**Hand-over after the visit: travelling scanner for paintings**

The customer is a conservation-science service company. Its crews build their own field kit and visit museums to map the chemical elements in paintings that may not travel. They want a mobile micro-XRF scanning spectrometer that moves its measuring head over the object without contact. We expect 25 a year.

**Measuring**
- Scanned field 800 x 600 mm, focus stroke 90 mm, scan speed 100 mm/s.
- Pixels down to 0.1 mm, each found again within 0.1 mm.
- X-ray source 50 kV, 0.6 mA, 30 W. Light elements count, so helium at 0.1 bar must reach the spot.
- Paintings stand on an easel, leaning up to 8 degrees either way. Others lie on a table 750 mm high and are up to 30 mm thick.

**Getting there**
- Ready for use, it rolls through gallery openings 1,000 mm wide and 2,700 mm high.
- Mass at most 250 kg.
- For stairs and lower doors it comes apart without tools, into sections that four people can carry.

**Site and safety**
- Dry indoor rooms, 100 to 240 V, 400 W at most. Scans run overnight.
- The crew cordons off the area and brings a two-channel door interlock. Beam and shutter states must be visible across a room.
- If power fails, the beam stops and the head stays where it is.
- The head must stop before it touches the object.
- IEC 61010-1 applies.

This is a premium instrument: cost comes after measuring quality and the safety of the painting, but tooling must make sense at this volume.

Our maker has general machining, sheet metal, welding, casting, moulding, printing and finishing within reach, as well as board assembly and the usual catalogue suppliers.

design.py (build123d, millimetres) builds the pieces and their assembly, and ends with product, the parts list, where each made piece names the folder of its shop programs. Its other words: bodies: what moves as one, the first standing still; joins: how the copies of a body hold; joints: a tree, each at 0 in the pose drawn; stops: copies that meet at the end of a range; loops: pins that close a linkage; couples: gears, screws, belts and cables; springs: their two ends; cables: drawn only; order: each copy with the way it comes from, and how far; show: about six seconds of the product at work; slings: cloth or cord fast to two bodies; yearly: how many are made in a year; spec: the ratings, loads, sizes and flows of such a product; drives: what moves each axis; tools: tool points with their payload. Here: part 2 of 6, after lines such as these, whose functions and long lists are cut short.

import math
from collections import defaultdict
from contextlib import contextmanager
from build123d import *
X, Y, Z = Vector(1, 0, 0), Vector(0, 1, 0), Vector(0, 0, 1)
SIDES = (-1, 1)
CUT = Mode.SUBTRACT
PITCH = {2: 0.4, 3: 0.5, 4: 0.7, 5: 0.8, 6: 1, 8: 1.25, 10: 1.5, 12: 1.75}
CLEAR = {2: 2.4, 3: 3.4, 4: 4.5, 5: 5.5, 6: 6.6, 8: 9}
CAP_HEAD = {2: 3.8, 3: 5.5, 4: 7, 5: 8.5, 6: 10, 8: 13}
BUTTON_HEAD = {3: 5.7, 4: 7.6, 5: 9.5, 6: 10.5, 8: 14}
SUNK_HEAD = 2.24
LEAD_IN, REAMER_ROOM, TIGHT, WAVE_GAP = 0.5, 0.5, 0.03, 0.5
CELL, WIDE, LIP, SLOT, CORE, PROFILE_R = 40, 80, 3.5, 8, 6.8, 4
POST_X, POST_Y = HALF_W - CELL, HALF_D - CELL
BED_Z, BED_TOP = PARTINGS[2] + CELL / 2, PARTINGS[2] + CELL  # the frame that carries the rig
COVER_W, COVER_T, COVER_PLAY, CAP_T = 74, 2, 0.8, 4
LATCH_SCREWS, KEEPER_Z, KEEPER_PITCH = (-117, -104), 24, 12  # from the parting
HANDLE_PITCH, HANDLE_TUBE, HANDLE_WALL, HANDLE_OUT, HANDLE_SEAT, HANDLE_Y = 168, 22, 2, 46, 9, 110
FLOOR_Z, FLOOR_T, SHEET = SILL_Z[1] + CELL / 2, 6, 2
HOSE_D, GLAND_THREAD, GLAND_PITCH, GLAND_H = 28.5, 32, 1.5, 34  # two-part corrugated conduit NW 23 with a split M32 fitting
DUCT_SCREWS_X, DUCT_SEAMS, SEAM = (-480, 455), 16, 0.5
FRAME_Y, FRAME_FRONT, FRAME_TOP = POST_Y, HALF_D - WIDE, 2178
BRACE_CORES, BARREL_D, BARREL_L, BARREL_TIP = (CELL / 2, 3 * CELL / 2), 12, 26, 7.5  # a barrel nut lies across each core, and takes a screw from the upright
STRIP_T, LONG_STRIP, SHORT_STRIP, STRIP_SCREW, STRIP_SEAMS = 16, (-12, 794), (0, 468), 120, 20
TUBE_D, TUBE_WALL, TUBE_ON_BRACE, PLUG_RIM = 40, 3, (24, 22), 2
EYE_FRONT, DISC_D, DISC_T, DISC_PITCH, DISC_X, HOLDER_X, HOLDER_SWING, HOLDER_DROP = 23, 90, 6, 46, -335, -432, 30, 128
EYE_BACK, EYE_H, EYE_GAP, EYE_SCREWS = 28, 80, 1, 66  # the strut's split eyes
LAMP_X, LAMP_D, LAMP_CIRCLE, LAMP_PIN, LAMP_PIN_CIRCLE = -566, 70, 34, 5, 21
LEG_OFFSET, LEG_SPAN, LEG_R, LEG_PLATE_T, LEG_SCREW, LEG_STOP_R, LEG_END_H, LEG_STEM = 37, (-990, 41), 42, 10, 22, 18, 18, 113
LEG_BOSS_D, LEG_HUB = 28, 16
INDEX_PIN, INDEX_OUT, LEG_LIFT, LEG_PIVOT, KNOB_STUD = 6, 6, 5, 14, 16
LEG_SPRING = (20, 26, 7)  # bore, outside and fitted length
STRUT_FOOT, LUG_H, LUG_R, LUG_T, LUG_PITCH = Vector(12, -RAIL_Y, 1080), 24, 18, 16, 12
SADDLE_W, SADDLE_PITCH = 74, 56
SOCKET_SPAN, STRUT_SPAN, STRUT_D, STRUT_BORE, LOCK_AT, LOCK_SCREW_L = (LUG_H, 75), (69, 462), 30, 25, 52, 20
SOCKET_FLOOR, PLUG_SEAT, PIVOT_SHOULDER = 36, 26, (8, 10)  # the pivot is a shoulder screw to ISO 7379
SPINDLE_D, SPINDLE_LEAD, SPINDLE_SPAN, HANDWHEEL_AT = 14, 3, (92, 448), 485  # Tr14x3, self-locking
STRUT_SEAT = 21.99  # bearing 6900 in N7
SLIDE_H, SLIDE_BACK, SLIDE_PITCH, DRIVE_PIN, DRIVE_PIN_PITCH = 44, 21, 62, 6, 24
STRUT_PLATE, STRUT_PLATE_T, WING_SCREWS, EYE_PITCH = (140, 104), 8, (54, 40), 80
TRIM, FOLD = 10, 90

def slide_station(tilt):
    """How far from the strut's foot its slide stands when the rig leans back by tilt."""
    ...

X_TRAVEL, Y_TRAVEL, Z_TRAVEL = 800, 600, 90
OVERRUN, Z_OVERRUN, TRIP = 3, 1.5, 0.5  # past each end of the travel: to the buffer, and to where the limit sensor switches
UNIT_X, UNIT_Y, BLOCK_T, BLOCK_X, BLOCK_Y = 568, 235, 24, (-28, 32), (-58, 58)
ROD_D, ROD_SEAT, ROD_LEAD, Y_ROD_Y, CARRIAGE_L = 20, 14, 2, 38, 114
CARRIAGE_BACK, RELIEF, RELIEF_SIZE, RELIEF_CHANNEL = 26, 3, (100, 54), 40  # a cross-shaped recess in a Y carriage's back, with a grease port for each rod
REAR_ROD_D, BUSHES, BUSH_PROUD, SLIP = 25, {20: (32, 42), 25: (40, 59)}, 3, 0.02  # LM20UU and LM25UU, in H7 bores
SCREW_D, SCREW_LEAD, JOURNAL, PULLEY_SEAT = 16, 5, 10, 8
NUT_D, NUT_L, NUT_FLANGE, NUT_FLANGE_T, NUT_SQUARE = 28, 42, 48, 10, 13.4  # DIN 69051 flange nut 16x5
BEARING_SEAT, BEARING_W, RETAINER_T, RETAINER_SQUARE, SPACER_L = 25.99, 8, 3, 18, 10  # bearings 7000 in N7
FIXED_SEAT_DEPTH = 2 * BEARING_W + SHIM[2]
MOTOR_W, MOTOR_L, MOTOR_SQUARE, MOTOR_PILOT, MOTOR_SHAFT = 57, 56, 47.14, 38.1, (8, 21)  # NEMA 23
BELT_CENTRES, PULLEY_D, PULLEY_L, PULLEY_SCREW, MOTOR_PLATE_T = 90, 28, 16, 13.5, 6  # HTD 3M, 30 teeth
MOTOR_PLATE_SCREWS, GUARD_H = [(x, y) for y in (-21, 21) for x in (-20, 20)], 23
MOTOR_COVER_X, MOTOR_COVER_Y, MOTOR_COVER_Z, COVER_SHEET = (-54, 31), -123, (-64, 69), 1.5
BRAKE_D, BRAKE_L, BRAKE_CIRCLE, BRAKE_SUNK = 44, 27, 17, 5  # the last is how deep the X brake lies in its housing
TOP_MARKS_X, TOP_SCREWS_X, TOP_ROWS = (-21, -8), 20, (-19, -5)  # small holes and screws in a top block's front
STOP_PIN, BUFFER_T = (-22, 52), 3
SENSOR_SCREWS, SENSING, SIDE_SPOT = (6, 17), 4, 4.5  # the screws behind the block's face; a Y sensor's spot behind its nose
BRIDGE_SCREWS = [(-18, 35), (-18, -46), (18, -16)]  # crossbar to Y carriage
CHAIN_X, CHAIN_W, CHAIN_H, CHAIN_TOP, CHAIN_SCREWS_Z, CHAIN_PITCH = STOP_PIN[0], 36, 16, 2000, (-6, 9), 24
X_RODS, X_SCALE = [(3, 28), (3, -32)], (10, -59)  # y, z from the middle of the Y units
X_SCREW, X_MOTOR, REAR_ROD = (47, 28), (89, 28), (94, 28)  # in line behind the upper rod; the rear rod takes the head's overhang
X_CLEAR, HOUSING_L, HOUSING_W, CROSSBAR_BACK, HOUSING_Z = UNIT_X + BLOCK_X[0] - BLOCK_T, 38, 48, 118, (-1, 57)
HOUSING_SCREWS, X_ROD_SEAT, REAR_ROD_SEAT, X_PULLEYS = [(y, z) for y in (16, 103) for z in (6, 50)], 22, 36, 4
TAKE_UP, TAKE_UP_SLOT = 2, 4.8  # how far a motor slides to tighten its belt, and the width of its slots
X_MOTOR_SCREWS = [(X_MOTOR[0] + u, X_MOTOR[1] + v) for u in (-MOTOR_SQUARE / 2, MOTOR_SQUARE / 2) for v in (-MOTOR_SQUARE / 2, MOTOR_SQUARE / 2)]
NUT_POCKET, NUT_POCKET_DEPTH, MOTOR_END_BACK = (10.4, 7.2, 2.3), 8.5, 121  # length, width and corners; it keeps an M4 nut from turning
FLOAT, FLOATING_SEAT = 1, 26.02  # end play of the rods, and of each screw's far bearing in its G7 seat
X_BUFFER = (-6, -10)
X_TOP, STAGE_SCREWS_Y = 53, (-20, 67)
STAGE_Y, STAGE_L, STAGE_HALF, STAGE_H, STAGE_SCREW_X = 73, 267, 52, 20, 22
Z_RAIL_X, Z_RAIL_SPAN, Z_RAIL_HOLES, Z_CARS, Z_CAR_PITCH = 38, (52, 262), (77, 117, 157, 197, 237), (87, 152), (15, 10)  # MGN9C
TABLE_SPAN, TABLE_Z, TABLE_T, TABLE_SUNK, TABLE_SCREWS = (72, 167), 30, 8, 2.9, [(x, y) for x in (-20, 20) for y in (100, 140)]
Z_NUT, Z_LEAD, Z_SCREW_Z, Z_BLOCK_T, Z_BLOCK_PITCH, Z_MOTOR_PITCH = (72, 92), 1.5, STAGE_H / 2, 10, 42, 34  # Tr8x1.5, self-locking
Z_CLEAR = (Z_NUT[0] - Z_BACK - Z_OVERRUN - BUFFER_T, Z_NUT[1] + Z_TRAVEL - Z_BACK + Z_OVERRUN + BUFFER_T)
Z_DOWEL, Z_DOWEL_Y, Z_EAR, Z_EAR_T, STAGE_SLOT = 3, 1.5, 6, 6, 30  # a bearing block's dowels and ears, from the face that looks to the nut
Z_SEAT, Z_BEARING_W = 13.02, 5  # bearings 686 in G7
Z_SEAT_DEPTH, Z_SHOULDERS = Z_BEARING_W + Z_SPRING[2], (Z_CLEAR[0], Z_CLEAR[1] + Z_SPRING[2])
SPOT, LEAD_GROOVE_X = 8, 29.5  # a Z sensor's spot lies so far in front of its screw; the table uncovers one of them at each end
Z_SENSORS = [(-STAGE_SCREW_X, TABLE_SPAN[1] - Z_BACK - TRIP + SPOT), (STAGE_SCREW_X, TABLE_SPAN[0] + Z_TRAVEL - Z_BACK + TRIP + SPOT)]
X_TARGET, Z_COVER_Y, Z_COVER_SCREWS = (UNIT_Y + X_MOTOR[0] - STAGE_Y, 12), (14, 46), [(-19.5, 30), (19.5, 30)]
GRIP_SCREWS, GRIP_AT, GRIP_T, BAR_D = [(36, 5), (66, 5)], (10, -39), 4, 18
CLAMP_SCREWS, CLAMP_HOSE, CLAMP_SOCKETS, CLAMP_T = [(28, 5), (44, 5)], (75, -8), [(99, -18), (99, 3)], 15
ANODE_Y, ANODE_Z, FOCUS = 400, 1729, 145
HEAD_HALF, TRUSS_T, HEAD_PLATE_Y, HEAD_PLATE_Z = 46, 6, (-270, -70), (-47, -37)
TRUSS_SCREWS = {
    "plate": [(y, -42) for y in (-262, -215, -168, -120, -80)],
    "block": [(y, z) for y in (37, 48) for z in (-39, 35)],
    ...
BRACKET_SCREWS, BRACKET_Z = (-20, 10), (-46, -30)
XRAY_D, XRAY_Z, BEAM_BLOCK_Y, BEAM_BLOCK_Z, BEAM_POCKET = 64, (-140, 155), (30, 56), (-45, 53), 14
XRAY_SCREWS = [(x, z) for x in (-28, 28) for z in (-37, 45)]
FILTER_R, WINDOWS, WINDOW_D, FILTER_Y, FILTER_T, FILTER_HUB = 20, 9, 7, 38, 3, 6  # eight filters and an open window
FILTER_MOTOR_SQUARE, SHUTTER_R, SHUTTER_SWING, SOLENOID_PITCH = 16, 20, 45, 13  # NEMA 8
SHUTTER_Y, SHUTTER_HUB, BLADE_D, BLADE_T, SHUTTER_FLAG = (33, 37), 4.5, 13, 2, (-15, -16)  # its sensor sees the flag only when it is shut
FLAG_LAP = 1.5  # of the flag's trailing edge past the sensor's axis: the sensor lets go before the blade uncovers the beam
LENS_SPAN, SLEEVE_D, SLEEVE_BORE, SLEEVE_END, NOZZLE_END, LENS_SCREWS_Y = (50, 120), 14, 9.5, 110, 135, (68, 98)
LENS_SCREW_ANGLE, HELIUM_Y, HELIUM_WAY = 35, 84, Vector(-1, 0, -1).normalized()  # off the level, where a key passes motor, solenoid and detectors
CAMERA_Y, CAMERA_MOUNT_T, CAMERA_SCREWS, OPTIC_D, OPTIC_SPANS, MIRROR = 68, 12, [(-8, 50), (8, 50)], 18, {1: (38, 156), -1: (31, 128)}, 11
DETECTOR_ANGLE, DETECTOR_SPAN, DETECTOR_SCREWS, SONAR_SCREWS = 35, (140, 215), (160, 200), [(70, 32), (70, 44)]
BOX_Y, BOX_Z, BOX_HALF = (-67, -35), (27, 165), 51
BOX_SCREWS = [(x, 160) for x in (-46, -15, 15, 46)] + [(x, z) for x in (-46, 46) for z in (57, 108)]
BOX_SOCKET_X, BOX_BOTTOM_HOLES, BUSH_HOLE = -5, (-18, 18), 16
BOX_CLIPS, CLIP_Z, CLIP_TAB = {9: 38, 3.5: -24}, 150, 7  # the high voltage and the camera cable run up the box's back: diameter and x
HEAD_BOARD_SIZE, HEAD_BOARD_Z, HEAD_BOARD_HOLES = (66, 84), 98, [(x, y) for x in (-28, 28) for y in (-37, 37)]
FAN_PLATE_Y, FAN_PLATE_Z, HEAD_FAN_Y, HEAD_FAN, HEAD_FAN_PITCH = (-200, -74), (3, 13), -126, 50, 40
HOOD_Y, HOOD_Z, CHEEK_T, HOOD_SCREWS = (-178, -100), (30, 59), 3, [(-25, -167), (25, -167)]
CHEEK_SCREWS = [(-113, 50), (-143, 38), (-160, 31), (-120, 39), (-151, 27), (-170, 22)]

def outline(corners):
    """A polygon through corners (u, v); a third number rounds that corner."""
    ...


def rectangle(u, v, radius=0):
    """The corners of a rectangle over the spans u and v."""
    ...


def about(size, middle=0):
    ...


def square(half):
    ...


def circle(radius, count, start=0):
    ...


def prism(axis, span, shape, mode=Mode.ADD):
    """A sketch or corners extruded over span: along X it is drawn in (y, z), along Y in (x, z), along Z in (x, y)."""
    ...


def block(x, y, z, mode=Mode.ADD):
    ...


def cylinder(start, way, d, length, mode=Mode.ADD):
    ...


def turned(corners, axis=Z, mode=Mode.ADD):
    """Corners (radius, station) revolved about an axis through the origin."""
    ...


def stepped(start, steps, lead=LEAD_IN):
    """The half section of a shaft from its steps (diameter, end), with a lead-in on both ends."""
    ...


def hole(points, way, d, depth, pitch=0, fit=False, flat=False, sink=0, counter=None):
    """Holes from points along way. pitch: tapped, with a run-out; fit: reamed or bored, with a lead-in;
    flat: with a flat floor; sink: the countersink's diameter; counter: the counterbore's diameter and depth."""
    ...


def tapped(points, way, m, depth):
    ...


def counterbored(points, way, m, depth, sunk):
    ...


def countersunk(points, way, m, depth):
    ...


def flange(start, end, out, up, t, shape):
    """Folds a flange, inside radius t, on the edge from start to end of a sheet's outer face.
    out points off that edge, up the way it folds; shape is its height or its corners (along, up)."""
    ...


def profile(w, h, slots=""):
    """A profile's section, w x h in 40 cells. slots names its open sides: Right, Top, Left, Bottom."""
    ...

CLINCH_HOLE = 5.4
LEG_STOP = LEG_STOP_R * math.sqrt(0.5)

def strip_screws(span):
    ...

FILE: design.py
def make_strip(span):
    """A 40 x 16 conduit on a brace's outer face, along z; its back is y = 0."""
    half = [(CELL / 2, 0, 1), (CELL / 2, -6), (CELL / 2 - 3, -6), (CELL / 2 - 3, -10), (CELL / 2, -10), (CELL / 2, -STRIP_T, 2)]
    half += [(STRIP_SEAMS / 2 + SEAM, -STRIP_T), (STRIP_SEAMS / 2, SEAM - STRIP_T), (STRIP_SEAMS / 2 - SEAM, -STRIP_T)]
    screws = [(0, -STRIP_T, z) for z in strip_screws(span)]
    with BuildPart() as strip:
        prism(Z, span, half + [(-c[0], *c[1:]) for c in half[::-1]])
        prism(Z, span, rectangle(about(CELL - 10), (2 - STRIP_T, -2.5), 1), CUT)
        hole(screws, Y, 7.5, 5)
        hole(screws, Y, CLEAR[4], STRIP_T)
    return strip.part


def make_cross_tube():
    """Drawn tube to EN 754-7. The knurl of its plugs and the gap of the split eyes take up its tolerance."""
    with BuildPart() as tube:
        turned(rectangle((TUBE_D / 2 - TUBE_WALL, TUBE_D / 2), about(2 * (POST_X - PLUG_RIM))), X)
    return tube.part


def make_tube_plug():
    with BuildPart() as plug:
        turned(stepped(0, [(TUBE_D, PLUG_RIM), (TUBE_D - 2 * TUBE_WALL + 0.05, 28)]))
        tapped([(0, 0, 0)], Z, 6, 18)
    return plug.part


def make_locked_eye():
    """Carries the lamp's second seat."""
    with BuildPart() as eye:
        prism(X, about(20), rectangle((-EYE_FRONT, EYE_BACK), about(64), 3))
        hole([(10, 0, 0)], -X, TUBE_D + 0.5, 20, fit=True)
        tapped([(0, -EYE_FRONT, z) for z in about(DISC_PITCH)], Y, 6, 12)
        tapped([(0, EYE_BACK, 0)], -Y, 6, 9)
    return eye.part


def half_eye(span):
    prism(X, about(20), rectangle(span, about(EYE_H), 1))
    cylinder((-10, 0, 0), X, TUBE_D + 0.04, 20, CUT)


def make_tube_eye():
    """Two of them carry the strut's plate on the cross tube."""
    with BuildPart() as eye:
        half_eye((-EYE_FRONT, -EYE_GAP / 2))
        tapped([(0, -EYE_FRONT, z) for z in about(DISC_PITCH)], Y, 6, 12)
        tapped([(0, -EYE_GAP / 2, z) for z in about(EYE_SCREWS)], -Y, 6, 14)
    return eye.part


def make_eye_shoe():
    """Wave washers draw it on the cross tube with 400 N: the eyes have no play, and their drag of 6 N m holds the released strut"""
    with BuildPart() as shoe:
        half_eye((EYE_GAP / 2, EYE_BACK))
        hole([(0, EYE_BACK, z) for z in about(EYE_SCREWS)], -Y, CLEAR[6], EYE_BACK - EYE_GAP / 2)
    return shoe.part


def make_lamp_disc():
    with BuildPart() as disc:
        turned(stepped(0, [(DISC_D, DISC_T)]))
        countersunk([(0, y, DISC_T) for y in about(DISC_PITCH)], -Z, 6, DISC_T)
        tapped([(*p, DISC_T) for p in circle(LAMP_CIRCLE, 3)], -Z, 4, DISC_T)
        hole([(*p, DISC_T) for p in circle(LAMP_PIN_CIRCLE, 3, 60)], -Z, LAMP_PIN - TIGHT, DISC_T, fit=True)
        hole([(0, 0, DISC_T)], -Z, 8, DISC_T)
    return disc.part


def make_leg():
    """Its middle is the z axis; its pivot lies at z = 0."""
    with BuildPart() as leg:
        prism(Z, LEG_SPAN, profile(CELL, CELL))
        tapped([(0, 0, LEG_SPAN[0])], Z, 8, 30)
        hole([(0, -CELL / 2, z) for z in about(2 * LEG_SCREW)], Y, CLEAR[6], 6)
    return leg.part


def make_leg_end():
    with BuildPart() as end:
        prism(Z, (-LEG_END_H, 0), rectangle(about(CELL), about(CELL), PROFILE_R))
        hole([(0, 0, 0)], -Z, 8.2, LEG_END_H)
    return end.part


def make_leg_plate():
    """As its knob is slackened a spring lifts it along the pivot, and it swings with the index pins in two arc grooves.
    At either end they enter deeper holes, and the knob keeps them there."""
    foot = LEG_OFFSET - 8
    with BuildSketch() as groove:
        for middle in (0, 180):
            SlotArc(CenterArc((0, 0), LEG_STOP_R, middle - FOLD / 2, FOLD, mode=Mode.PRIVATE), INDEX_PIN + 0.2)
    with BuildPart() as plate:
        prism(X, (0, LEG_PLATE_T), rectangle((-LEG_R, LEG_OFFSET), about(2 * LEG_R))[1:3] + [(-LEG_R, LEG_R, LEG_R - 1), (-LEG_R, -LEG_R, LEG_R - 1)])
        block((0, CELL), (foot, LEG_OFFSET), about(2 * LEG_R))
        cylinder((0, 0, 0), X, LEG_BOSS_D, LEG_HUB)
        prism(X, (0, INDEX_OUT - LEG_LIFT + 0.2), groove.sketch, CUT)
        turned(rectangle((LEG_SPRING[0] / 2 - 1, LEG_SPRING[1] / 2 + 1), (0, LEG_SPRING[2])), X, CUT)
        hole([(0, *p) for p in square(LEG_STOP)], X, INDEX_PIN + 0.1, INDEX_OUT + 0.5, flat=True)
        hole([(LEG_PLATE_T, 0, z) for z in about(2 * LEG_SCREW)], -X, CLEAR[6], LEG_PLATE_T, counter=(13.5, 5))
        hole([(0, 0, 0)], X, LEG_PIVOT + 2 * TIGHT, LEG_HUB, fit=True)
        hole([(CELL / 2, LEG_OFFSET, z) for z in about(2 * LEG_SCREW)], -Y, CLEAR[6], 8)
    return plate.part


# ---------------------------------------------------------------- tilt strut


def make_saddle():
    """Straddles the bed's front rail, whose middle is the x axis."""
    top = STRUT_FOOT.Z - LUG_H - BED_Z
    with BuildPart() as saddle:
        prism(Z, (-CELL / 2, top), rectangle(about(SADDLE_W), about(WIDE), 1))
        block(about(WIDE), (-CELL / 2, CELL / 2 + 0.2), (-CELL, CELL / 2), CUT)
        counterbored([(x, -CELL, 0) for x in about(SADDLE_PITCH)], Y, 6, CELL / 2, 6.5)
        counterbored([(-LUG_T / 2, y, CELL / 2) for y in about(LUG_PITCH)], Z, 5, top - CELL / 2, 10)
    return saddle.part


def make_lug(threaded):
    """Half of the strut's foot pivot. A wave washer presses the halves together at x = 0, so that the empty socket stays where it is left."""
    with BuildSketch() as side:
        Circle(LUG_R)
        add(outline(rectangle(about(2 * LUG_R), (-LUG_H, 0))))
    with BuildPart() as lug:
        prism(X, (0, LUG_T), side.sketch)
        tapped([(LUG_T / 2, y, -LUG_H) for y in about(LUG_PITCH)], Z, 5, 13.5)
        if threaded:
            tapped([(0, 0, 0)], X, 6, LUG_T)
        else:
            hole([(0, 0, 0)], X, PIVOT_SHOULDER[0], LUG_T, fit=True)
            hole([(LUG_T, 0, 0)], -X, 16.5, LUG_T - PIVOT_SHOULDER[1] + WAVE_GAP, flat=True)
    return lug.part


def make_socket():
    floor = SOCKET_FLOOR
    with BuildPart() as socket:
        turned(stepped(SOCKET_SPAN[0], [(40, SOCKET_SPAN[1])]))
        hole([(0, 0, SOCKET_SPAN[1])], -Z, STRUT_D + 0.1, SOCKET_SPAN[1] - floor, fit=True, flat=True)
        counterbored([(LUG_T / 2, y, floor) for y in about(LUG_PITCH)], -Z, 5, floor - LUG_H, 5.5)
        hole([(-20, 0, LOCK_AT)], X, CLEAR[6], 8)
    return socket.part


PLUG_PINS, TUBE_SEATS = (SOCKET_SPAN[1] + 4, STRUT_SPAN[1] - 5), ((STRUT_SPAN[0], SPINDLE_SPAN[0] + 1), (SPINDLE_SPAN[1] - 1, STRUT_SPAN[1]))
SLOT_ENDS, SLOT_W = [slide_station(side * TRIM) + side * (DRIVE_PIN_PITCH / 2 - 0.05) for side in SIDES], DRIVE_PIN + 0.2


def make_strut_tube():
    """Ground outside and in the seats of its plugs. The ends of its slot stop the slide at ten degrees of tilt each way."""
    with BuildSketch() as way:
        with Locations((0, sum(SLOT_ENDS) / 2)):
            SlotCenterToCenter(SLOT_ENDS[1] - SLOT_ENDS[0], SLOT_W, rotation=90)
    with BuildPart() as tube:
        turned(rectangle((STRUT_BORE / 2, STRUT_D / 2), STRUT_SPAN))
        for start, end in TUBE_SEATS:
            cylinder((0, 0, start), Z, PLUG_SEAT, end - start, CUT)
        prism(X, (-STRUT_D, 0), way.sketch, CUT)
        hole([(0, -STRUT_D / 2, z) for z in PLUG_PINS], Y, 4.1, STRUT_D)
    return tube.part


def make_foot_plug():
    """Once the tube's end has left the socket only this short rim touches the bore, and it rocks there and cannot wedge"""
    rim, waist, floor = STRUT_D / 2, PLUG_SEAT / 2 - 0.05, SOCKET_FLOOR
    with BuildPart() as plug:
        turned([(0, floor), (rim - 4, floor), (rim, floor + 4), (rim, floor + 6), (waist, floor + 9), (waist, SPINDLE_SPAN[0] - LEAD_IN), (waist - LEAD_IN, SPINDLE_SPAN[0]), (0, SPINDLE_SPAN[0])])
        hole([(0, 0, SPINDLE_SPAN[0])], -Z, STRUT_SEAT, 6, fit=True, flat=True)
        hole([(0, 0, SPINDLE_SPAN[0])], -Z, 16, 8, flat=True)
        tapped([(-PLUG_SEAT / 2, 0, LOCK_AT)], X, 6, 16)
        for side in SIDES:
            hole([(0, side * PLUG_SEAT / 2, PLUG_PINS[0])], Y * -side, 4 - TIGHT, 6, fit=True)
    return plug.part


def make_strut_cap():
    with BuildPart() as cap:
        turned(stepped(SPINDLE_SPAN[1], [(PLUG_SEAT - 0.1, STRUT_SPAN[1]), (STRUT_D, STRUT_SPAN[1] + 16)]))
        hole([(0, 0, SPINDLE_SPAN[1])], Z, STRUT_SEAT, 6, fit=True, flat=True)
        hole([(0, 0, SPINDLE_SPAN[1])], Z, 15, 7, flat=True)
        hole([(0, 0, SPINDLE_SPAN[1])], Z, 10.5, 30)
        for side in SIDES:
            hole([(0, side * PLUG_SEAT / 2, PLUG_PINS[1])], Y * -side, 4 - TIGHT, 5, fit=True)
    return cap.part


def make_strut_slide():
    """A slit clamp on the strut; two pins tie it to the nut inside."""
    half = [(37, SLIDE_BACK, 2), (37, SLIDE_BACK - 9, 2), (21, SLIDE_BACK - 9, 5.5), (21, -11, 8), (14, -19, 5.5), (14, -33, 2)]
    with BuildPart() as slide:
        prism(Z, about(SLIDE_H), half + [(-x, y, r) for x, y, r in half[::-1]])
        block(about(5), (-33, -14), about(SLIDE_H), CUT)
        hole([(0, 0, SLIDE_H / 2)], -Z, STRUT_D + 0.1, SLIDE_H, fit=True)
        hole([(x, SLIDE_BACK, 0) for x in about(SLIDE_PITCH)], -Y, CLEAR[5], 9)
        hole([(-21, 0, z) for z in about(DRIVE_PIN_PITCH)], X, DRIVE_PIN - TIGHT, 7, fit=True)
        hole([(-14, -26, 0)], X, CLEAR[6], 11.5)
        tapped([(14, -26, 0)], -X, 6, 11.5)
    return slide.part


def plate_corners():
    return [(u * WING_SCREWS[0], 0, v * WING_SCREWS[1]) for u, v in square(1)]


def make_strut_plate():
    with BuildPart() as plate:
        prism(Y, (0, STRUT_PLATE_T), rectangle(about(STRUT_PLATE[0]), about(STRUT_PLATE[1]), 5))
        hole(plate_corners(), Y, CLEAR[6], STRUT_PLATE_T)
        tapped([(x, 0, 0) for x in about(SLIDE_PITCH)], Y, 5, STRUT_PLATE_T)
    return plate.part


def make_swivel_plate():
    with BuildPart() as plate:
        prism(Y, (0, STRUT_PLATE_T), rectangle(about(STRUT_PLATE[0]), about(STRUT_PLATE[1]), 5))
        tapped(plate_corners(), Y, 6, STRUT_PLATE_T)
        countersunk([(x, 0, z) for x in about(EYE_PITCH) for z in about(DISC_PITCH)], Y, 6, STRUT_PLATE_T)
    return plate.part


# ---------------------------------------------------------------- gantry; a Y unit's screw is the z axis, its upright lies toward +x

Y_RODS = about(2 * Y_ROD_Y)
UPRIGHT_SCREWS = [FRAME_Y - UNIT_Y + y for y in about(CELL)]
SENSOR_Y = STOP_PIN[1]


def end_block():
    """What both end blocks share; z = 0 faces the carriage. Drilled for either hand, they serve both sides."""
    prism(Z, (-BLOCK_T, 0), rectangle(BLOCK_X, BLOCK_Y, 1.5))
    hole([(0, y, 0) for y in Y_RODS], -Z, ROD_D + SLIP, ROD_SEAT, fit=True, flat=True)
    tapped([(BLOCK_X[0], y, -ROD_SEAT / 2) for y in Y_RODS], X, 6, 19)
    tapped([(BLOCK_X[1], side * y, -BLOCK_T / 2) for y in UPRIGHT_SCREWS for side in SIDES], -X, 6, 13.5)
    tapped([(BLOCK_X[0], side * SENSOR_Y, -z) for z in SENSOR_SCREWS for side in SIDES], X, 3, 8)


def make_bottom_block():
    with BuildPart() as body:
        end_block()
        hole([(0, 0, 0)], -Z, BEARING_SEAT, FIXED_SEAT_DEPTH, fit=True, flat=True)
        hole([(0, 0, 0)], -Z, 22, BLOCK_T)
        tapped([(*p, 0) for p in square(RETAINER_SQUARE)], -Z, 4, 6.2)
        tapped([(*p, -BLOCK_T) for p in MOTOR_PLATE_SCREWS], Z, 4, 7.2)
    return body.part


def make_top_block():
    with BuildPart() as body:
        end_block()
        hole([(0, 0, -BLOCK_T)], Z, FLOATING_SEAT, BEARING_W + FLOAT, fit=True, flat=True)
        hole([(0, 0, -BLOCK_T)], Z, 18, BLOCK_T)
        tapped([(*p, -BLOCK_T) for p in circle(BRAKE_CIRCLE, 3, 180)], Z, 3, 9)
        for side, y in zip(SIDES, BLOCK_Y):
            hole([(x, y, z) for x in TOP_MARKS_X for z in TOP_ROWS], Y * -side, 2.5, 2.5)
            hole([(TOP_SCREWS_X, y, z) for z in TOP_ROWS], Y * -side, 3, 9, pitch=PITCH[3], sink=SUNK_HEAD * 3)
    return body.part


def make_rod(d, length):
    """Its ends are tapered, to pass the bushings' wipers and balls."""
    r, half = d / 2, length / 2
    with BuildPart() as rod:
        turned([(0, -half), (r - LEAD_IN, -half), (r, ROD_LEAD - half), (r, half - ROD_LEAD), (r - LEAD_IN, half), (0, half)])
    return rod.part


def make_retainer():
    with BuildPart() as plate:
        prism(Z, (0, RETAINER_T), rectangle(about(HOUSING_W), about(HOUSING_W), 3))
        hole([(0, 0, 0)], Z, 21, RETAINER_T)
        countersunk([(*p, RETAINER_T) for p in square(RETAINER_SQUARE)], -Z, 4, RETAINER_T)
    return plate.part


def make_spacer(length):
    """Between the lock nut and the bearing's inner ring"""
    with BuildPart() as spacer:
        turned(stepped(0, [(14, length)], 0.3))
        hole([(0, 0, 0)], Z, JOURNAL + 0.1, length)
    return spacer.part


def tie_slots(places):
    """For cable ties."""
    with BuildSketch() as slots:
        with Locations(*places):
            SlotOverall(7, 3.5)
    return slots.sketch


def cover_screws():
    return [(x, -BLOCK_T - MOTOR_PLATE_T / 2) for x in about(24, CHAIN_X)]


def make_motor_plate():
    """Its slots let the belt be tensioned. Turned over, it serves the left side."""
    front, motor = MOTOR_COVER_Y + COVER_SHEET, -BELT_CENTRES
    with BuildSketch() as slots:
        with Locations(*MOTOR_PLATE_SCREWS):
            SlotCenterToCenter(TAKE_UP, TAKE_UP_SLOT, rotation=90)
    with BuildPart() as plate:
        prism(Z, (0, MOTOR_PLATE_T), [(-48, front, 2), (29, front, 4), (29, 28, 3), (-48, 28, 3)])
        hole([(0, 0, 0)], Z, 32, MOTOR_PLATE_T)
        hole([(0, motor, 0)], Z, MOTOR_PILOT + 0.3, MOTOR_PLATE_T)
        prism(Z, (0, MOTOR_PLATE_T), slots.sketch, CUT)
        tapped([(u, motor + v, MOTOR_PLATE_T) for u, v in square(MOTOR_SQUARE / 2)], -Z, 4, MOTOR_PLATE_T)
        tapped([(x, front, MOTOR_PLATE_T / 2) for x, _ in cover_screws()], Y, 3, 8)
    return plate.part


def make_belt_guard():
    """Closes a Y belt in from below; its rim is z = 0"""
    with BuildSketch() as room:
        with Locations((0, -BELT_CENTRES / 2)):
            SlotCenterToCenter(BELT_CENTRES, PULLEY_D + 7, rotation=90)
        add(outline(rectangle(about(50), about(14, MOTOR_PLATE_SCREWS[0][1]), 6)))
    with BuildPart() as guard:
        prism(Z, (-GUARD_H, 0), rectangle(about(54), (-BELT_CENTRES - 22, 27), 5))
        prism(Z, (2 - GUARD_H, 0), room.sketch, CUT)
        hole([(*p, 0) for p in MOTOR_PLATE_SCREWS[2:]], -Z, CLEAR[4], GUARD_H)
    return guard.part


def make_motor_cover(side):
    """Hides a Y motor and its belt."""
    t, (inner, outer), (bottom, top), front = COVER_SHEET, MOTOR_COVER_X, MOTOR_COVER_Z, MOTOR_COVER_Y
    a, b, low, high, deep = side * (inner + 2 * t), side * (outer - 2 * t), bottom + 2 * t, top - 2 * t, 62
    guard = [(0, 2 * t), (high - low, 2 * t), (high - low, deep, 2), (35, deep, 1), (35, 140, 2), (0, 140, 2)]
    with BuildPart() as cover:
        prism(Y, (front, front + t), rectangle((a, b), (low, high)))
        flange((b, front, low), (b, front, high), X * side, Y, t, deep)
        flange((a, front, low), (a, front, high), X * -side, Y, t, guard)
        flange((a + side * t, front, high), (b - side * t, front, high), Z, Y, t, deep - 2)
        hole([(side * x, front, z) for x, z in cover_screws()], Y, CLEAR[3], t)
        hole([(side * (inner + outer) / 2, front, z) for z in (-42, -50)], Y, 3.5, t)
        hole([(side * inner, -7, z) for z in (-31, -56)], X * side, 4, t)
        prism(Y, (front, front + t), tie_slots([(side * x, z) for x in (-44, 14) for z in (-8, -30)]), CUT)
    return cover.part


def make_y_carriage():
    top, floor = CARRIAGE_L / 2, CARRIAGE_BACK - RELIEF
    with BuildPart() as carriage:
        prism(Z, (-top, top), rectangle((BLOCK_X[0], CARRIAGE_BACK), BLOCK_Y))
        prism(X, (floor, CARRIAGE_BACK), rectangle(*map(about, RELIEF_SIZE), 6), CUT)
        block((floor, CARRIAGE_BACK), about(RELIEF_CHANNEL), (-top, top), CUT)
        tapped([(floor, y, 0) for y in Y_RODS], -X, 5, 10)
        hole([(0, y, top) for y in Y_RODS], -Z, BUSHES[ROD_D][0] + SLIP, CARRIAGE_L, fit=True)
        hole([(0, 0, top)], -Z, NUT_D + 0.2, CARRIAGE_L, sink=NUT_D + 1.2)
        tapped([(*p, top) for p in square(NUT_SQUARE)], -Z, 5, 11.5)
        for end in SIDES:
            tapped([(STOP_PIN[0], side * STOP_PIN[1], end * top) for side in SIDES], Z * -end, 5, 12)
        tapped([(BLOCK_X[0], side * y, z) for y, z in BRIDGE_SCREWS for side in SIDES], X, 5, 10)
        tapped([(CHAIN_X, BLOCK_Y[0], z) for z in CHAIN_SCREWS_Z], Y, 4, 9)
    return carriage.part


def make_chain_bracket():
    """Takes the moving end of the energy chain and hides the X leads; on the right carriage's front."""
    t, face, left, (low, high) = SHEET, BLOCK_Y[0] - SHEET, -102, (-16, 46)
    with BuildPart() as bracket:
        prism(Y, (face, face + t), rectangle((left, 22), (low, high)))
        flange((left, face, low), (left, face, high), -X, Y, t, 31)
        flange((left + t, face, high), (BLOCK_X[0] - 2, face, high), Z, Y, t, 31)
        hole([(CHAIN_X, face, z) for z in CHAIN_SCREWS_Z], Y, CLEAR[4], t)
        prism(Y, (face, face + t), tie_slots([(x, z) for x in (-31, -8) for z in (10, 39)]), CUT)
    return bracket.part


LOW_ROD_SCREWS, HOUSING_ROD_SCREWS = (6, 16), (8, 29)  # from the face that looks to the carriage

def make_crossbar_end(side):
    """Holds the two front rods; x = 0 faces the carriage. The right one hides the belt, and carries the motor in slots that let it be drawn tight."""
    out, (bottom, top), (y, z) = X * side, HOUSING_Z, X_MOTOR
    back, farthest = MOTOR_END_BACK if side > 0 else CROSSBAR_BACK, y + TAKE_UP / 2
    with BuildSketch() as openings:
        with Locations(((X_SCREW[0] + farthest) / 2, z)):
            SlotCenterToCenter(farthest - X_SCREW[0], PULLEY_D + 6)
        with Locations(*X_MOTOR_SCREWS):
            SlotCenterToCenter(TAKE_UP, TAKE_UP_SLOT)
    with BuildSketch() as pilot_way:
        with Locations(X_MOTOR):
            SlotCenterToCenter(TAKE_UP, MOTOR_PILOT + 0.3)
    with BuildSketch() as nut_pockets:
        with Locations(*X_MOTOR_SCREWS):
            RectangleRounded(*NUT_POCKET)
    with BuildPart() as end:
        prism(X, (0, side * BLOCK_T), [(-27, -67, 2), (32, -67, 2), (32, bottom, 8), (back, bottom, 3), (back, top, 3), (-27, top, 2)])
        hole([(0, *p) for p in X_RODS], out, ROD_D + SLIP, X_ROD_SEAT, fit=True, flat=True)
        counterbored([(0, *p) for p in BRIDGE_SCREWS], out, 5, BLOCK_T, 7)
        hole([(0, *X_SCALE)], out, 8.1, 12 + FLOAT, flat=True)
        tapped([(0, *X_BUFFER)], out, 4, 9)
        tapped([(0, *p) for p in HOUSING_SCREWS], out, 5, 12)
        tapped([(side * x, -27, X_RODS[1][1]) for x in LOW_ROD_SCREWS], Y, 6, 21)
        if side > 0:
            prism(X, (0, BLOCK_T), openings.sketch, CUT)
            prism(X, (BLOCK_T - 2, BLOCK_T), pilot_way.sketch, CUT)
            prism(X, (0, NUT_POCKET_DEPTH), nut_pockets.sketch, CUT)
            tapped([(6, X_SCALE[0], -67)], Z, 4, 5)
            hole([(X_PULLEYS + PULLEY_SCREW, u, top) for u in (X_SCREW[0], y)], -Z, 5, 14)  # reach the pulleys' screws
        else:
            hole([(0, *X_SCREW)], out, BRAKE_D + 2, BLOCK_T)  # room for the X brake
            block((-8, 0), about(5, X_SCREW[0]), (X_SCREW[1], top), CUT)  # and for its lead
    return end.part


def make_bearing_housing(side):
    """Clamps both upper rods and carries an end of the X screw, the fixed one on the right; x = 0 faces the carriage"""
    out, (bottom, top), (y, z) = X * side, HOUSING_Z, X_SCREW
    seat, depth = (BEARING_SEAT, FIXED_SEAT_DEPTH) if side > 0 else (FLOATING_SEAT, 2 * BEARING_W)
    with BuildPart() as housing:
        prism(X, (0, side * HOUSING_L), rectangle((-12, CROSSBAR_BACK), HOUSING_Z, 3))
        hole([(0, *X_RODS[0])], out, ROD_D + SLIP, HOUSING_L, fit=True)
        hole([(0, *REAR_ROD)], out, REAR_ROD_D + SLIP, REAR_ROD_SEAT, fit=True, flat=True)
        hole([(0, y, z)], out, seat, depth, fit=True, flat=True)
        hole([(0, y, z)], out, 22, HOUSING_L)
        if side > 0:
            hole([(HOUSING_L, y, z)], -out, 28, HOUSING_L - 2 * BEARING_W - 3, flat=True)
        else:
            hole([(-HOUSING_L, y, z)], -out, BRAKE_D + 2, BRAKE_SUNK, flat=True)
            tapped([(BRAKE_SUNK - HOUSING_L, y + v, z + u) for u, v in circle(BRAKE_CIRCLE, 3)], -out, 3, 9)
        tapped([(0, y + u, z + v) for u, v in square(RETAINER_SQUARE)], out, 4, 8)
        counterbored([(0, *p) for p in HOUSING_SCREWS], out, 5, HOUSING_L, 8)
        tapped([(side * x, X_RODS[0][0], top) for x in HOUSING_ROD_SCREWS], -Z, 6, 20)
        tapped([(side * x, REAR_ROD[0], bottom) for x in HOUSING_ROD_SCREWS], Z, 6, 18)
        tapped([(side * x, X_MOTOR[0], top) for x in SENSOR_SCREWS], -Z, 3, 7)
    return housing.part


BUFFER_POST_L = X_CLEAR - (X_TRAVEL + CARRIAGE_L) / 2 - OVERRUN - BUFFER_T


def make_buffer_post():
    with BuildPart() as post:
        turned(stepped(0, [(12, BUFFER_POST_L)]))
        tapped([(0, 0, 0)], Z, 4, 10)
    return post.part


def make_x_carriage():
    half, (y, z) = CARRIAGE_L / 2, X_SCREW
    with BuildPart() as carriage:
        prism(X, (-half, half), [(-28, -52), (27, -52), (27, 3), (CROSSBAR_BACK, 3), (CROSSBAR_BACK, X_TOP), (-28, X_TOP)])
        block(about(84), (-31, -28), (-52, X_TOP))
        hole([(-half, *p) for p in X_RODS], X, BUSHES[ROD_D][0] + SLIP, CARRIAGE_L, fit=True)
        hole([(-half, *REAR_ROD)], X, BUSHES[REAR_ROD_D][0] + SLIP, CARRIAGE_L, fit=True)
        hole([(-half, y, z)], X, NUT_D + 0.2, CARRIAGE_L, sink=NUT_D + 1.2)
        tapped([(-half, y + u, z + v) for u, v in square(NUT_SQUARE)], X, 5, 11.5)
        tapped([(x, v, X_TOP) for x in about(2 * STAGE_SCREW_X) for v in STAGE_SCREWS_Y], -Z, 5, 10)
        hole([(0, X_SCALE[0] + 8, -52)], Z, 6.1, 3, flat=True)  # the position sensor's magnet
    return carriage.part


# ---------------------------------------------------------------- Z slide

Z_BLOCKS_Y = (Z_CLEAR[0] - Z_BLOCK_T / 2, Z_CLEAR[1] + Z_BLOCK_T / 2)
Z_DOWELS = [(x, y - side * Z_DOWEL_Y) for x in about(Z_BLOCK_PITCH) for y, side in zip(Z_CLEAR, SIDES)]
STAGE_SCREWS = [(x, UNIT_Y + y - STAGE_Y) for x in about(2 * STAGE_SCREW_X) for y in STAGE_SCREWS_Y]


def make_stage():
    with BuildPart() as stage:
        prism(Z, (0, STAGE_H), rectangle(about(2 * STAGE_HALF), (0, STAGE_L), 2))
        prism(Z, (0, STAGE_H), rectangle(about(STAGE_SLOT), (10, Z_CLEAR[1] + Z_BLOCK_T + 8), 5.5), CUT)
        counterbored([(*p, STAGE_H) for p in STAGE_SCREWS], -Z, 5, STAGE_H, 8)
        tapped([(x, y, STAGE_H) for x in about(2 * Z_RAIL_X) for y in Z_RAIL_HOLES], -Z, 3, 8)
        tapped([(x, y, STAGE_H) for x in about(Z_BLOCK_PITCH) for y in Z_BLOCKS_Y], -Z, 3, 7)
        hole([(*p, STAGE_H) for p in Z_DOWELS], -Z, Z_DOWEL - TIGHT, Z_EAR_T, fit=True)
        tapped([(*p, STAGE_H) for p in Z_SENSORS + Z_COVER_SCREWS], -Z, 3, 7)
        tapped([(*p, 0) for p in Z_COVER_SCREWS], Z, 3, 7)
        tapped([(*p, 0) for p in CLAMP_SCREWS], Z, 4, 8)
        hole([(0, 0, Z_SCREW_Z)], Y, 10.1, 10)
        tapped([(x, 0, Z_SCREW_Z) for x in about(Z_MOTOR_PITCH)], Y, 3, 6)
        for side in SIDES:
            tapped([(side * STAGE_HALF, y, z) for y, z in GRIP_SCREWS], X * -side, 4, 7.2)
            tapped([(side * STAGE_HALF, *X_TARGET)], X * -side, 5, 12)
            prism(Z, (STAGE_H - 3, STAGE_H), rectangle(about(5, side * LEAD_GROOVE_X), (6, Z_CLEAR[1]), 2.4), CUT)  # the sensors' leads
    return stage.part


def make_coupling_cover():
    with BuildPart() as cover:
        prism(Z, (0, SHEET), rectangle(about(48), Z_COVER_Y, 2))
        hole([(*p, 0) for p in Z_COVER_SCREWS], Z, CLEAR[3], SHEET)
    return cover.part


def make_z_block():
    """Carries an end of the lead screw, and is set in line by two dowels; y = 0 faces the nut"""
    tip, top = 26, STAGE_H + Z_EAR_T
    half = [(12, 0.5, 1), (12, STAGE_H, 2.5), (tip, STAGE_H, 0), (tip, top, 0)]
    with BuildPart() as body:
        prism(Y, (-Z_BLOCK_T, 0), half + [(-x, z, r) for x, z, r in half[::-1]])
        for side in SIDES:
            block((side * STAGE_SLOT / 2, side * tip), (0, Z_EAR), (STAGE_H, top))
        hole([(0, 0, Z_SCREW_Z)], -Y, Z_SEAT, Z_SEAT_DEPTH, fit=True, flat=True)
        hole([(0, 0, Z_SCREW_Z)], -Y, 10.5, Z_BLOCK_T)
        hole([(x, -Z_BLOCK_T / 2, top) for x in about(Z_BLOCK_PITCH)], -Z, CLEAR[3], Z_EAR_T)
        hole([(x, Z_DOWEL_Y, top) for x in about(Z_BLOCK_PITCH)], -Z, Z_DOWEL + 2 * TIGHT, Z_EAR_T, fit=True)
    return body.part


CAR_SCREWS = [(x + u, y + v) for x in about(2 * Z_RAIL_X) for y in Z_CARS for u in about(Z_CAR_PITCH[0]) for v in about(Z_CAR_PITCH[1])]
Z_NUT_SCREWS = [(x, sum(Z_NUT) / 2) for x in about(14)]


def make_table():
    with BuildPart() as table:
        prism(Z, (0, TABLE_T), rectangle(about(2 * STAGE_HALF), TABLE_SPAN, 2))
        counterbored([(*p, TABLE_T) for p in CAR_SCREWS + Z_NUT_SCREWS], -Z, 3, TABLE_T, TABLE_SUNK)
        tapped([(*p, TABLE_T) for p in TABLE_SCREWS], -Z, 4, TABLE_T)
    return table.part


def make_grip_plate():
    with BuildPart() as plate:
        prism(X, about(GRIP_T), [(14, 11, 3), (80, 11, 5), (80, -12, 5), (29, -12, 4), (20, -48, 8), (1, -48, 8), (1, -30, 6), (14, -21, 4)])
        hole([(-GRIP_T / 2, *p) for p in GRIP_SCREWS], X, CLEAR[4], GRIP_T)
        hole([(-GRIP_T / 2, *GRIP_AT)], X, CLEAR[5], GRIP_T)
    return plate.part


def make_tie_bar(length):
    with BuildPart() as bar:
        turned(stepped(-length / 2, [(BAR_D, length / 2)]), X)
        for side in SIDES:
            tapped([(side * length / 2, 0, 0)], X * -side, 5, 14)
    return bar.part


def make_hose_clamp():
    with BuildPart() as clamp:
        prism(Z, (-CLAMP_T, 0), rectangle((20, 107), (-28, 12), 3))
        counterbored([(*p, -CLAMP_T) for p in CLAMP_SCREWS], Z, 4, CLAMP_T, 5)
        hole([(*CLAMP_HOSE, 0)], -Z, GLAND_THREAD, CLAMP_T, pitch=GLAND_PITCH)
        hole([(*p, 0) for p in CLAMP_SOCKETS], -Z, 8, CLAMP_T, pitch=1)
    return clamp.part


# ---------------------------------------------------------------- head


def head_plate_screws():
    return [(x, y + STAGE_Y - ANODE_Y) for x, y in TABLE_SCREWS]


def make_head_plate():
    with BuildPart() as plate:
        prism(Z, HEAD_PLATE_Z, rectangle(about(2 * HEAD_HALF), HEAD_PLATE_Y, 1))
        counterbored([(*p, HEAD_PLATE_Z[1]) for p in head_plate_screws()], -Z, 4, 10, 5)
        for side in SIDES:
            tapped([(side * HEAD_HALF, *p) for p in TRUSS_SCREWS["plate"]], X * -side, 4, 8)
    return plate.part


def make_truss():
    edge = [(-272, -47, 2), (54, -47, 2), (54, -32, 2), (-26, -32, 4), (-26, 27, 4), (54, 27, 2), (54, 42, 2), (-69, 42, 10), (-185, -1, 2), (-204, 66, 7), (-220, 66, 7), (-272, -38, 3)]
    with BuildPart() as truss:
        prism(X, about(TRUSS_T), edge)
        prism(X, about(TRUSS_T), [(-213, 52, 1.5), (-199, -6, 2), (-253, -29, 1.5)], CUT)
        prism(X, about(TRUSS_T), [(-38, -32, 3), (-38, 27, 3), (-66, 27, 8), (-170, -13, 3), (-170, -32, 3)], CUT)
        for name, places in TRUSS_SCREWS.items():
            hole([(-TRUSS_T / 2, *p) for p in places], X, CLEAR[5 if name == "bar" else 4], TRUSS_T)
        hole([(-TRUSS_T / 2, y, sum(BRACKET_Z) / 2) for y in BRACKET_SCREWS], X, CLEAR[4], TRUSS_T)
        hole([(-TRUSS_T / 2, y, -24) for y in (-188, -215)], X, 3, TRUSS_T)
    return truss.part


def on_detector(distance):
    """(x, y) of the point on the right detector's axis at that distance from the focus."""
    angle = math.radians(DETECTOR_ANGLE)
    return distance * math.sin(angle), FOCUS - distance * math.cos(angle)


def make_detector_bracket():
    """Turned over, it serves the left side."""
    t, inner = BRACKET_Z[1] - BRACKET_Z[0], HEAD_HALF + TRUSS_T
    with BuildPart() as bracket:
        prism(Z, about(t), [(inner, -30, 1), (118, -30, 5), (127, -19, 5), (98, 24, 10), (78, 52, 4), (61, 52, 4), (61, 26, 4.5), (inner, 26, 1)])
        hole([(*on_detector(d), t / 2) for d in DETECTOR_SCREWS], -Z, CLEAR[4], t)
        hole([(*p, t / 2) for p in SONAR_SCREWS], -Z, CLEAR[3], t)
        tapped([(inner, y, 0) for y in BRACKET_SCREWS], X, 4, 12)
    return bracket.part


SHUTTER_SCREW_Y = SHUTTER_Y[1] + SHUTTER_HUB / 2


def make_beam_block():
    """Shields the tube's window, and holds shutter, filter wheel, lens and cameras in line"""
    front, back = BEAM_BLOCK_Y
    floor = front + BEAM_POCKET
    with BuildSketch() as room:
        with Locations((0, FILTER_R)):
            Circle(FILTER_R + 7)
        add(outline(rectangle((-23, 23), (-30, 10), 6)))
    with BuildPart() as body:
        prism(Y, BEAM_BLOCK_Y, rectangle(about(2 * HEAD_HALF), BEAM_BLOCK_Z, 1))
        prism(Y, (front, floor), room.sketch, CUT)
        hole([(0, back, 0)], -Y, 12, back - floor, fit=True)
        hole([(0, back, FILTER_R)], -Y, 6, back - floor, counter=(15.1, 2))
        hole([(0, back, -SHUTTER_R)], -Y, 4.5, back - floor)
        hole([(u, back, FILTER_R + v) for u, v in square(FILTER_MOTOR_SQUARE / 2)] + [(x, back, -SHUTTER_R) for x in about(SOLENOID_PITCH)], -Y, CLEAR[2], back - floor)
        tapped([(0, FILTER_Y - FILTER_HUB / 2, BEAM_BLOCK_Z[1])], -Z, 5, 7)  # reaches the wheel's set screw, and is then plugged against stray rays
        tapped([(0, SHUTTER_SCREW_Y, BEAM_BLOCK_Z[0])], Z, 5, 15)  # likewise for the shutter's
        hole([(SHUTTER_FLAG[0], back, SHUTTER_FLAG[1])], -Y, 5, back - floor, pitch=0.5)
        counterbored([(x, back, z) for x, z in XRAY_SCREWS], -Y, 4, back - front, 7)
        for side, z in zip(SIDES, BEAM_BLOCK_Z):
            tapped([(side * HEAD_HALF, *p) for p in TRUSS_SCREWS["block"]], X * -side, 4, 7.2)
            tapped([(*p, z) for p in CAMERA_SCREWS], Z * -side, 4, 9.2)
    return body.part


def make_filter_wheel():
    with BuildPart() as wheel:
        turned(stepped(-FILTER_HUB, [(10, 0), (2 * FILTER_R + 10, FILTER_T)], 0.3), Y)
        hole([(0, FILTER_T, 0)], -Y, 4.02, FILTER_T + FILTER_HUB, fit=True)
        tapped([(0, -FILTER_HUB / 2, 5)], -Z, 3, 4)
        hole([(u, FILTER_T, v) for u, v in circle(FILTER_R, WINDOWS, 270)], -Y, WINDOW_D, FILTER_T)
    return wheel.part


def make_shutter_arm():
    """Holds the tungsten blade in a pocket, which the filter wheel closes; its pivot is the y axis"""
    (front, back), tip, flag = SHUTTER_Y, SHUTTER_R + 8.5, SHUTTER_FLAG[1] + SHUTTER_R
    with BuildPart() as arm:
        prism(Y, SHUTTER_Y, [(6, -6, 5), (9, tip, 8), (-9, tip, 8), (-6.5, flag + 3.5, 4.5), (SHUTTER_FLAG[0] - 3.5, flag + 3.5, 2), (SHUTTER_FLAG[0] - 3.5, flag - FLAG_LAP, 2), (-9, flag - FLAG_LAP, 4.5), (-4, -6, 5)])
        cylinder((0, back, 0), Y, 11, SHUTTER_HUB)
        hole([(0, back + SHUTTER_HUB, 0)], -Y, 3 + SLIP, back - front + SHUTTER_HUB, fit=True)
        hole([(0, back, SHUTTER_R)], -Y, BLADE_D + 0.05, BLADE_T, flat=True)
        tapped([(0, SHUTTER_SCREW_Y, -5.5)], Z, 3, 5.2)
    return arm.part


LENS_SCREW_WAYS = [Vector(u, 0, v) for start in (LENS_SCREW_ANGLE, -LENS_SCREW_ANGLE) for u, v in circle(1, 2, start)]


def make_lens_sleeve():
    """Two rings of four set screws steer the capillary lens on to the running tube's spot; helium comes in through its side"""
    start = BEAM_BLOCK_Y[0] + BEAM_POCKET
    with BuildPart() as sleeve:
        turned(stepped(start, [(12.04, BEAM_BLOCK_Y[1]), (SLEEVE_D + 2, SLEEVE_END - 6), (12.05, SLEEVE_END)], 0.3), Y)
        hole([(0, start, 0)], Y, SLEEVE_BORE, SLEEVE_END - start)
        for way in LENS_SCREW_WAYS:
            tapped([way * 8 + Y * y for y in LENS_SCREWS_Y], -way, 3, 4)
        tapped([HELIUM_WAY * 8 + Y * HELIUM_Y], -HELIUM_WAY, 3, 4)
    return sleeve.part


def make_nozzle():
    start = SLEEVE_END - 6
    with BuildPart() as nozzle:
        turned([(0, start), (SLEEVE_D / 2 + 1, start), (SLEEVE_D / 2 + 1, SLEEVE_END + 1), (3.5, NOZZLE_END), (0, NOZZLE_END)], Y)
        hole([(0, start, 0)], Y, 12, 6, fit=True, flat=True)
        hole([(0, start, 0)], Y, 7.5, 17, flat=True)
        hole([(0, start, 0)], Y, 5, NOZZLE_END - start)
    return nozzle.part


def make_camera_mount():
    with BuildPart() as mount:
        prism(Z, (0, CAMERA_MOUNT_T), rectangle(about(30), (BEAM_BLOCK_Y[0] + 4, CAMERA_Y + 16), 4))
        hole([(0, CAMERA_Y, CAMERA_MOUNT_T)], -Z, OPTIC_D + 0.05, CAMERA_MOUNT_T, fit=True)
        hole([(*p, CAMERA_MOUNT_T) for p in CAMERA_SCREWS], -Z, CLEAR[4], CAMERA_MOUNT_T)
        tapped([(0, CAMERA_Y + 16, CAMERA_MOUNT_T / 2)], -Y, 4, 8)
    return mount.part


def box_outline():
    half = [(HEAD_HALF, BOX_Z[0], 1), (HEAD_HALF, 47, 4.5), (BOX_HALF, 47), (BOX_HALF, BOX_Z[1], 2)]
    return half + [(-c[0], *c[1:]) for c in half[::-1]]


def clip_screw(d):
    x = BOX_CLIPS[d]
    return x - math.copysign(d / 2 + CLIP_TAB, x), BOX_Y[1], CLIP_Z


def make_junction_box():
    front, back = BOX_Y
    middle = front + 14
    with BuildPart() as box:
        prism(Y, BOX_Y, box_outline())
        prism(Y, (front, back - 4), [(-36, BOX_Z[0] + 5, 6), (36, BOX_Z[0] + 5, 6), (41, 60, 20), (41, BOX_Z[1] - 10, 6), (-41, BOX_Z[1] - 10, 6), (-41, 60, 20)], CUT)
        tapped([(x, front, z) for x, z in BOX_SCREWS], Y, 3, 7)
        tapped([(u, back, HEAD_BOARD_Z + v) for u, v in HEAD_BOARD_HOLES], -Y, 3, 4)
        tapped([clip_screw(d) for d in BOX_CLIPS], -Y, 3, 4)
        hole([(BOX_SOCKET_X, middle, BOX_Z[1])], -Z, 10, 10, pitch=1)
        hole([(x, middle, BOX_Z[0]) for x in BOX_BOTTOM_HOLES], Z, BUSH_HOLE, 5)
        for side in SIDES:
            tapped([(side * HEAD_HALF, *p) for p in TRUSS_SCREWS["box"]], X * -side, 4, 7)
    return box.part


def make_box_lid():
    with BuildPart() as lid:
        prism(Y, (-SHEET, 0), box_outline())
        hole([(x, 0, z) for x, z in BOX_SCREWS], -Y, CLEAR[3], SHEET)
        hole([(x, 0, z) for x in (-15, 15) for z in (133, 88)], -Y, 4, SHEET)
    return lid.part


def make_fan_plate():
    top, t = FAN_PLATE_Z[1], FAN_PLATE_Z[1] - FAN_PLATE_Z[0]
    with BuildPart() as plate:
        prism(Z, FAN_PLATE_Z, rectangle(about(2 * HEAD_HALF), FAN_PLATE_Y, 1))
        hole([(0, HEAD_FAN_Y, top)], -Z, HEAD_FAN - 4, t)
        tapped([(u, HEAD_FAN_Y + v, top) for u, v in square(HEAD_FAN_PITCH / 2)], -Z, 3, t)
        hole([(*p, top) for p in HOOD_SCREWS], -Z, CLEAR[4], t)
        for side in SIDES:
            tapped([(side * HEAD_HALF, *p) for p in TRUSS_SCREWS["fan"]], X * -side, 4, 8)
    return plate.part


def hood_top():
    return [(HOOD_Y[1], HOOD_Z[1], 2), (HOOD_Y[1] - 6, HOOD_Z[1], 6), (HOOD_Y[0], HOOD_Z[0], 3), (HOOD_Y[0], FAN_PLATE_Z[1])]


def make_hood():
    """Turns the fan's air back onto the tube."""
    half, floor = HEAD_HALF - CHEEK_T, FAN_PLATE_Z[1]
    with BuildPart() as hood:
        prism(X, (-half, half), [*hood_top(), (-156, floor), (-156, 18, 7), (HOOD_Y[1], 40, 1)])
        tapped([(*p, floor) for p in HOOD_SCREWS], Z, 4, 8)
        for side in SIDES:
            tapped([(side * half, *p) for p in CHEEK_SCREWS], X * -side, 3, 6)
    return hood.part


def make_cheek(side):
    with BuildPart() as cheek:
        prism(X, about(CHEEK_T), [*hood_top(), (HOOD_Y[1], FAN_PLATE_Z[1])])
        countersunk([(side * CHEEK_T / 2, *p) for p in CHEEK_SCREWS], X * -side, 3, CHEEK_T)
    return cheek.part


# ---------------------------------------------------------------- bought parts


def hexagon(across, span, mode=Mode.ADD):
    prism(Z, span, circle(across / math.sqrt(3), 6), mode)


def make_screw(head, m, length):
    """Cap (ISO 4762), Button (ISO 7380), Sunk (ISO 10642) or Set (ISO 4026); the shank points to -z."""
    r, tip = m / 2, min(0.12 * m, 0.6)
    shank = [(0, -length), (r - tip, -length), (r, tip - length)]
    if head == "Cap":
        rim, top, key = CAP_HEAD[m] / 2, m, 0.8 * m
        crown = [(r, 0), (rim, 0), (rim, 0.9 * m), (0.9 * rim, top)]
    elif head == "Button":
        rim, top, key = BUTTON_HEAD[m] / 2, 0.55 * m, 0.6 * m
        crown = [(r, 0), (rim, 0), (rim, 0.15 * top), (0.85 * rim, 0.55 * top), (0.45 * rim, top)]
    elif head == "Sunk":
        rim, top, key = SUNK_HEAD * r, 0, 0.6 * m
        crown = [(r, r - rim), (rim, 0)]
    else:
        top, key, crown = 0, 0.5 * m, [(r, 0)]
    with BuildPart() as screw:
        turned([*shank, *crown, (0, top)])
        hexagon(key, (top - (0.55 if head == "Cap" else 0.4) * m, top), CUT)
    return screw.part


def make_shoulder_screw():
    d, length = PIVOT_SHOULDER
    with BuildPart() as screw:
        turned([(0, -length - 11), (2.4, -length - 11), (3, -length - 10.4), (3, -length), (d / 2 - 0.015, -length), (d / 2 - 0.015, 0), (6.5, 0), (6.5, 5), (6, 5.5), (0, 5.5)])
        hexagon(4, (2.5, 5.5), CUT)
    return screw.part


def make_stud(m, length):
    with BuildPart() as stud:
        cylinder((0, 0, 0), -Z, m, length)
    return stud.part


def make_lug_terminal():
    with BuildPart() as lug:
        prism(Z, (0, 0.8), rectangle((-4, 10), about(8), 3.5))
        cylinder((8, 0, 2.5), X, 5, 8)
        hole([(0, 0, 0)], Z, 4.3, 0.8)
    return lug.part


def make_cable_bush(wall):
    r = BUSH_HOLE / 2
    with BuildPart() as bush:
        turned([(6.5, -wall - 2), (r - 0.5, -wall - 2), (r + 0.8, -wall), (r, -wall), (r, 0), (9.5, 0), (9.5, 1.5), (6.5, 1.5)])
    return bush.part


def make_ring(bore, outside, height):
    with BuildPart() as ring:
        turned(rectangle((bore / 2, outside / 2), (0, height)))
    return ring.part


def make_dowel(d, length):
    with BuildPart() as pin:
        turned(stepped(0, [(d, length)], d / 10))
    return pin.part


def make_thin_nut(m, across, height):
    with BuildPart() as nut:
        hexagon(across, (0, height))
        hole([(0, 0, 0)], Z, m, height)
    return nut.part


def make_nylon_nut():
    with BuildPart() as nut:
        hexagon(13, (0, 6.8))
        turned([(0, 6.8), (6.1, 6.8), (5.2, 9.2), (0, 9.2)])
        hole([(0, 0, 0)], Z, 8, 9.2)
    return nut.part


def make_barrel_nut():
    """Its thread is the z axis, its slotted end looks to +x."""
    with BuildPart() as nut:
        turned(stepped(-BARREL_TIP, [(BARREL_D, BARREL_L - BARREL_TIP)]), X)
        block((BARREL_L - BARREL_TIP - 2, BARREL_L), about(1.5), about(BARREL_D), CUT)
        hole([(0, 0, BARREL_D / 2)], -Z, 6, BARREL_D)
    return nut.part


def make_buffer(d):
    with BuildPart() as buffer:
        turned([(0, 0), (d / 2, 0), (0.42 * d, -BUFFER_T), (0, -BUFFER_T)])
    return buffer.part


BEARINGS = {"6000": (10, 15.1, 26, 8), "7000": (10, 15.1, 26, 8), "6900": (10, 13.8, 22, 6), "686": (6, 8.2, 13, 5)}


def make_bearing(size, inner):
    bore, race, outside, width = BEARINGS[size]
    return make_ring(bore, race, width) if inner else make_ring(race + 0.6, outside, width)


def make_slot_nut(m):
    """Bears behind a slot's lips on z = 0. It is too long to turn, and its sprung ball keeps it where a gauge rod has pushed it."""
    with BuildPart() as nut:
        prism(X, about(22), [(-7, 0), (7, 0), (7, 3), (4.2, 7), (-4.2, 7), (-7, 3)])
        with Locations((7, 0, 7)):
            Sphere(2)
        hole([(0, 0, 0)], Z, m, 7)
    return nut.part


def make_slot_plate():
    with BuildPart() as nut:
        block(about(22), about(19), (0, 4))
        hole([(x, KEEPER_Z - CELL / 2, 0) for x in about(KEEPER_PITCH)], Z, 4, 4)
    return nut.part


def make_clinch_nut():
    with BuildPart() as nut:
        turned([(2, -0.9), (CLINCH_HOLE / 2, -0.9), (CLINCH_HOLE / 2, 0), (3.95, 0), (3.95, 2), (2, 2)])
    return nut.part


def make_end_cap(w):
    """A wide one is placed by its round peg; the other is a diamond, which only keeps it from turning."""
    with BuildSketch() as diamond:
        Circle((CORE + TIGHT) / 2)
        add(outline([(2.5, 0), (0, 5), (-2.5, 0), (0, -5)]), mode=Mode.INTERSECT)
    with BuildPart() as cap:
        prism(Z, (0, CAP_T), rectangle(about(w), about(CELL), PROFILE_R))
        chamfer(cap.edges().group_by(Axis.Z)[-1], 0.8)
        cylinder(((CELL - w) / 2, 0, 0), -Z, CORE + TIGHT, 6)
        if w > CELL:
            prism(Z, (-6, 0), Pos(CELL / 2, 0) * diamond.sketch)
    return cap.part


def make_strip_cap():
    with BuildPart() as cap:
        prism(Z, (-CAP_T, 0), rectangle(about(CELL), (-STRIP_T, 0), 2))
        prism(Z, (0, 6), rectangle(about(CELL - 10 + TIGHT), (2 - STRIP_T, -2.5), 1))
    return cap.part


def make_handle_end():
    """Stands on z = 0 with its screw at the origin; the tube leaves toward -x."""
    with BuildPart() as end:
        prism(Y, about(28), [(-14, 0), (12, 0), (12, 38, 4), (-8, 60, 5), (-33, 60, 2), (-33, 32, 2), (-14, 32, 4)])
        chamfer([e for f in end.faces().filter_by(Axis.Y) for e in f.edges()], 1.2)
        prism(Z, (HANDLE_SEAT, 60), rectangle((-7, 14), about(15), 4), CUT)
        cylinder((-33, 0, HANDLE_OUT), X, HANDLE_TUBE + 0.1, 15, CUT)
        hole([(0, 0, 0)], Z, CLEAR[6], HANDLE_SEAT)
    return end.part
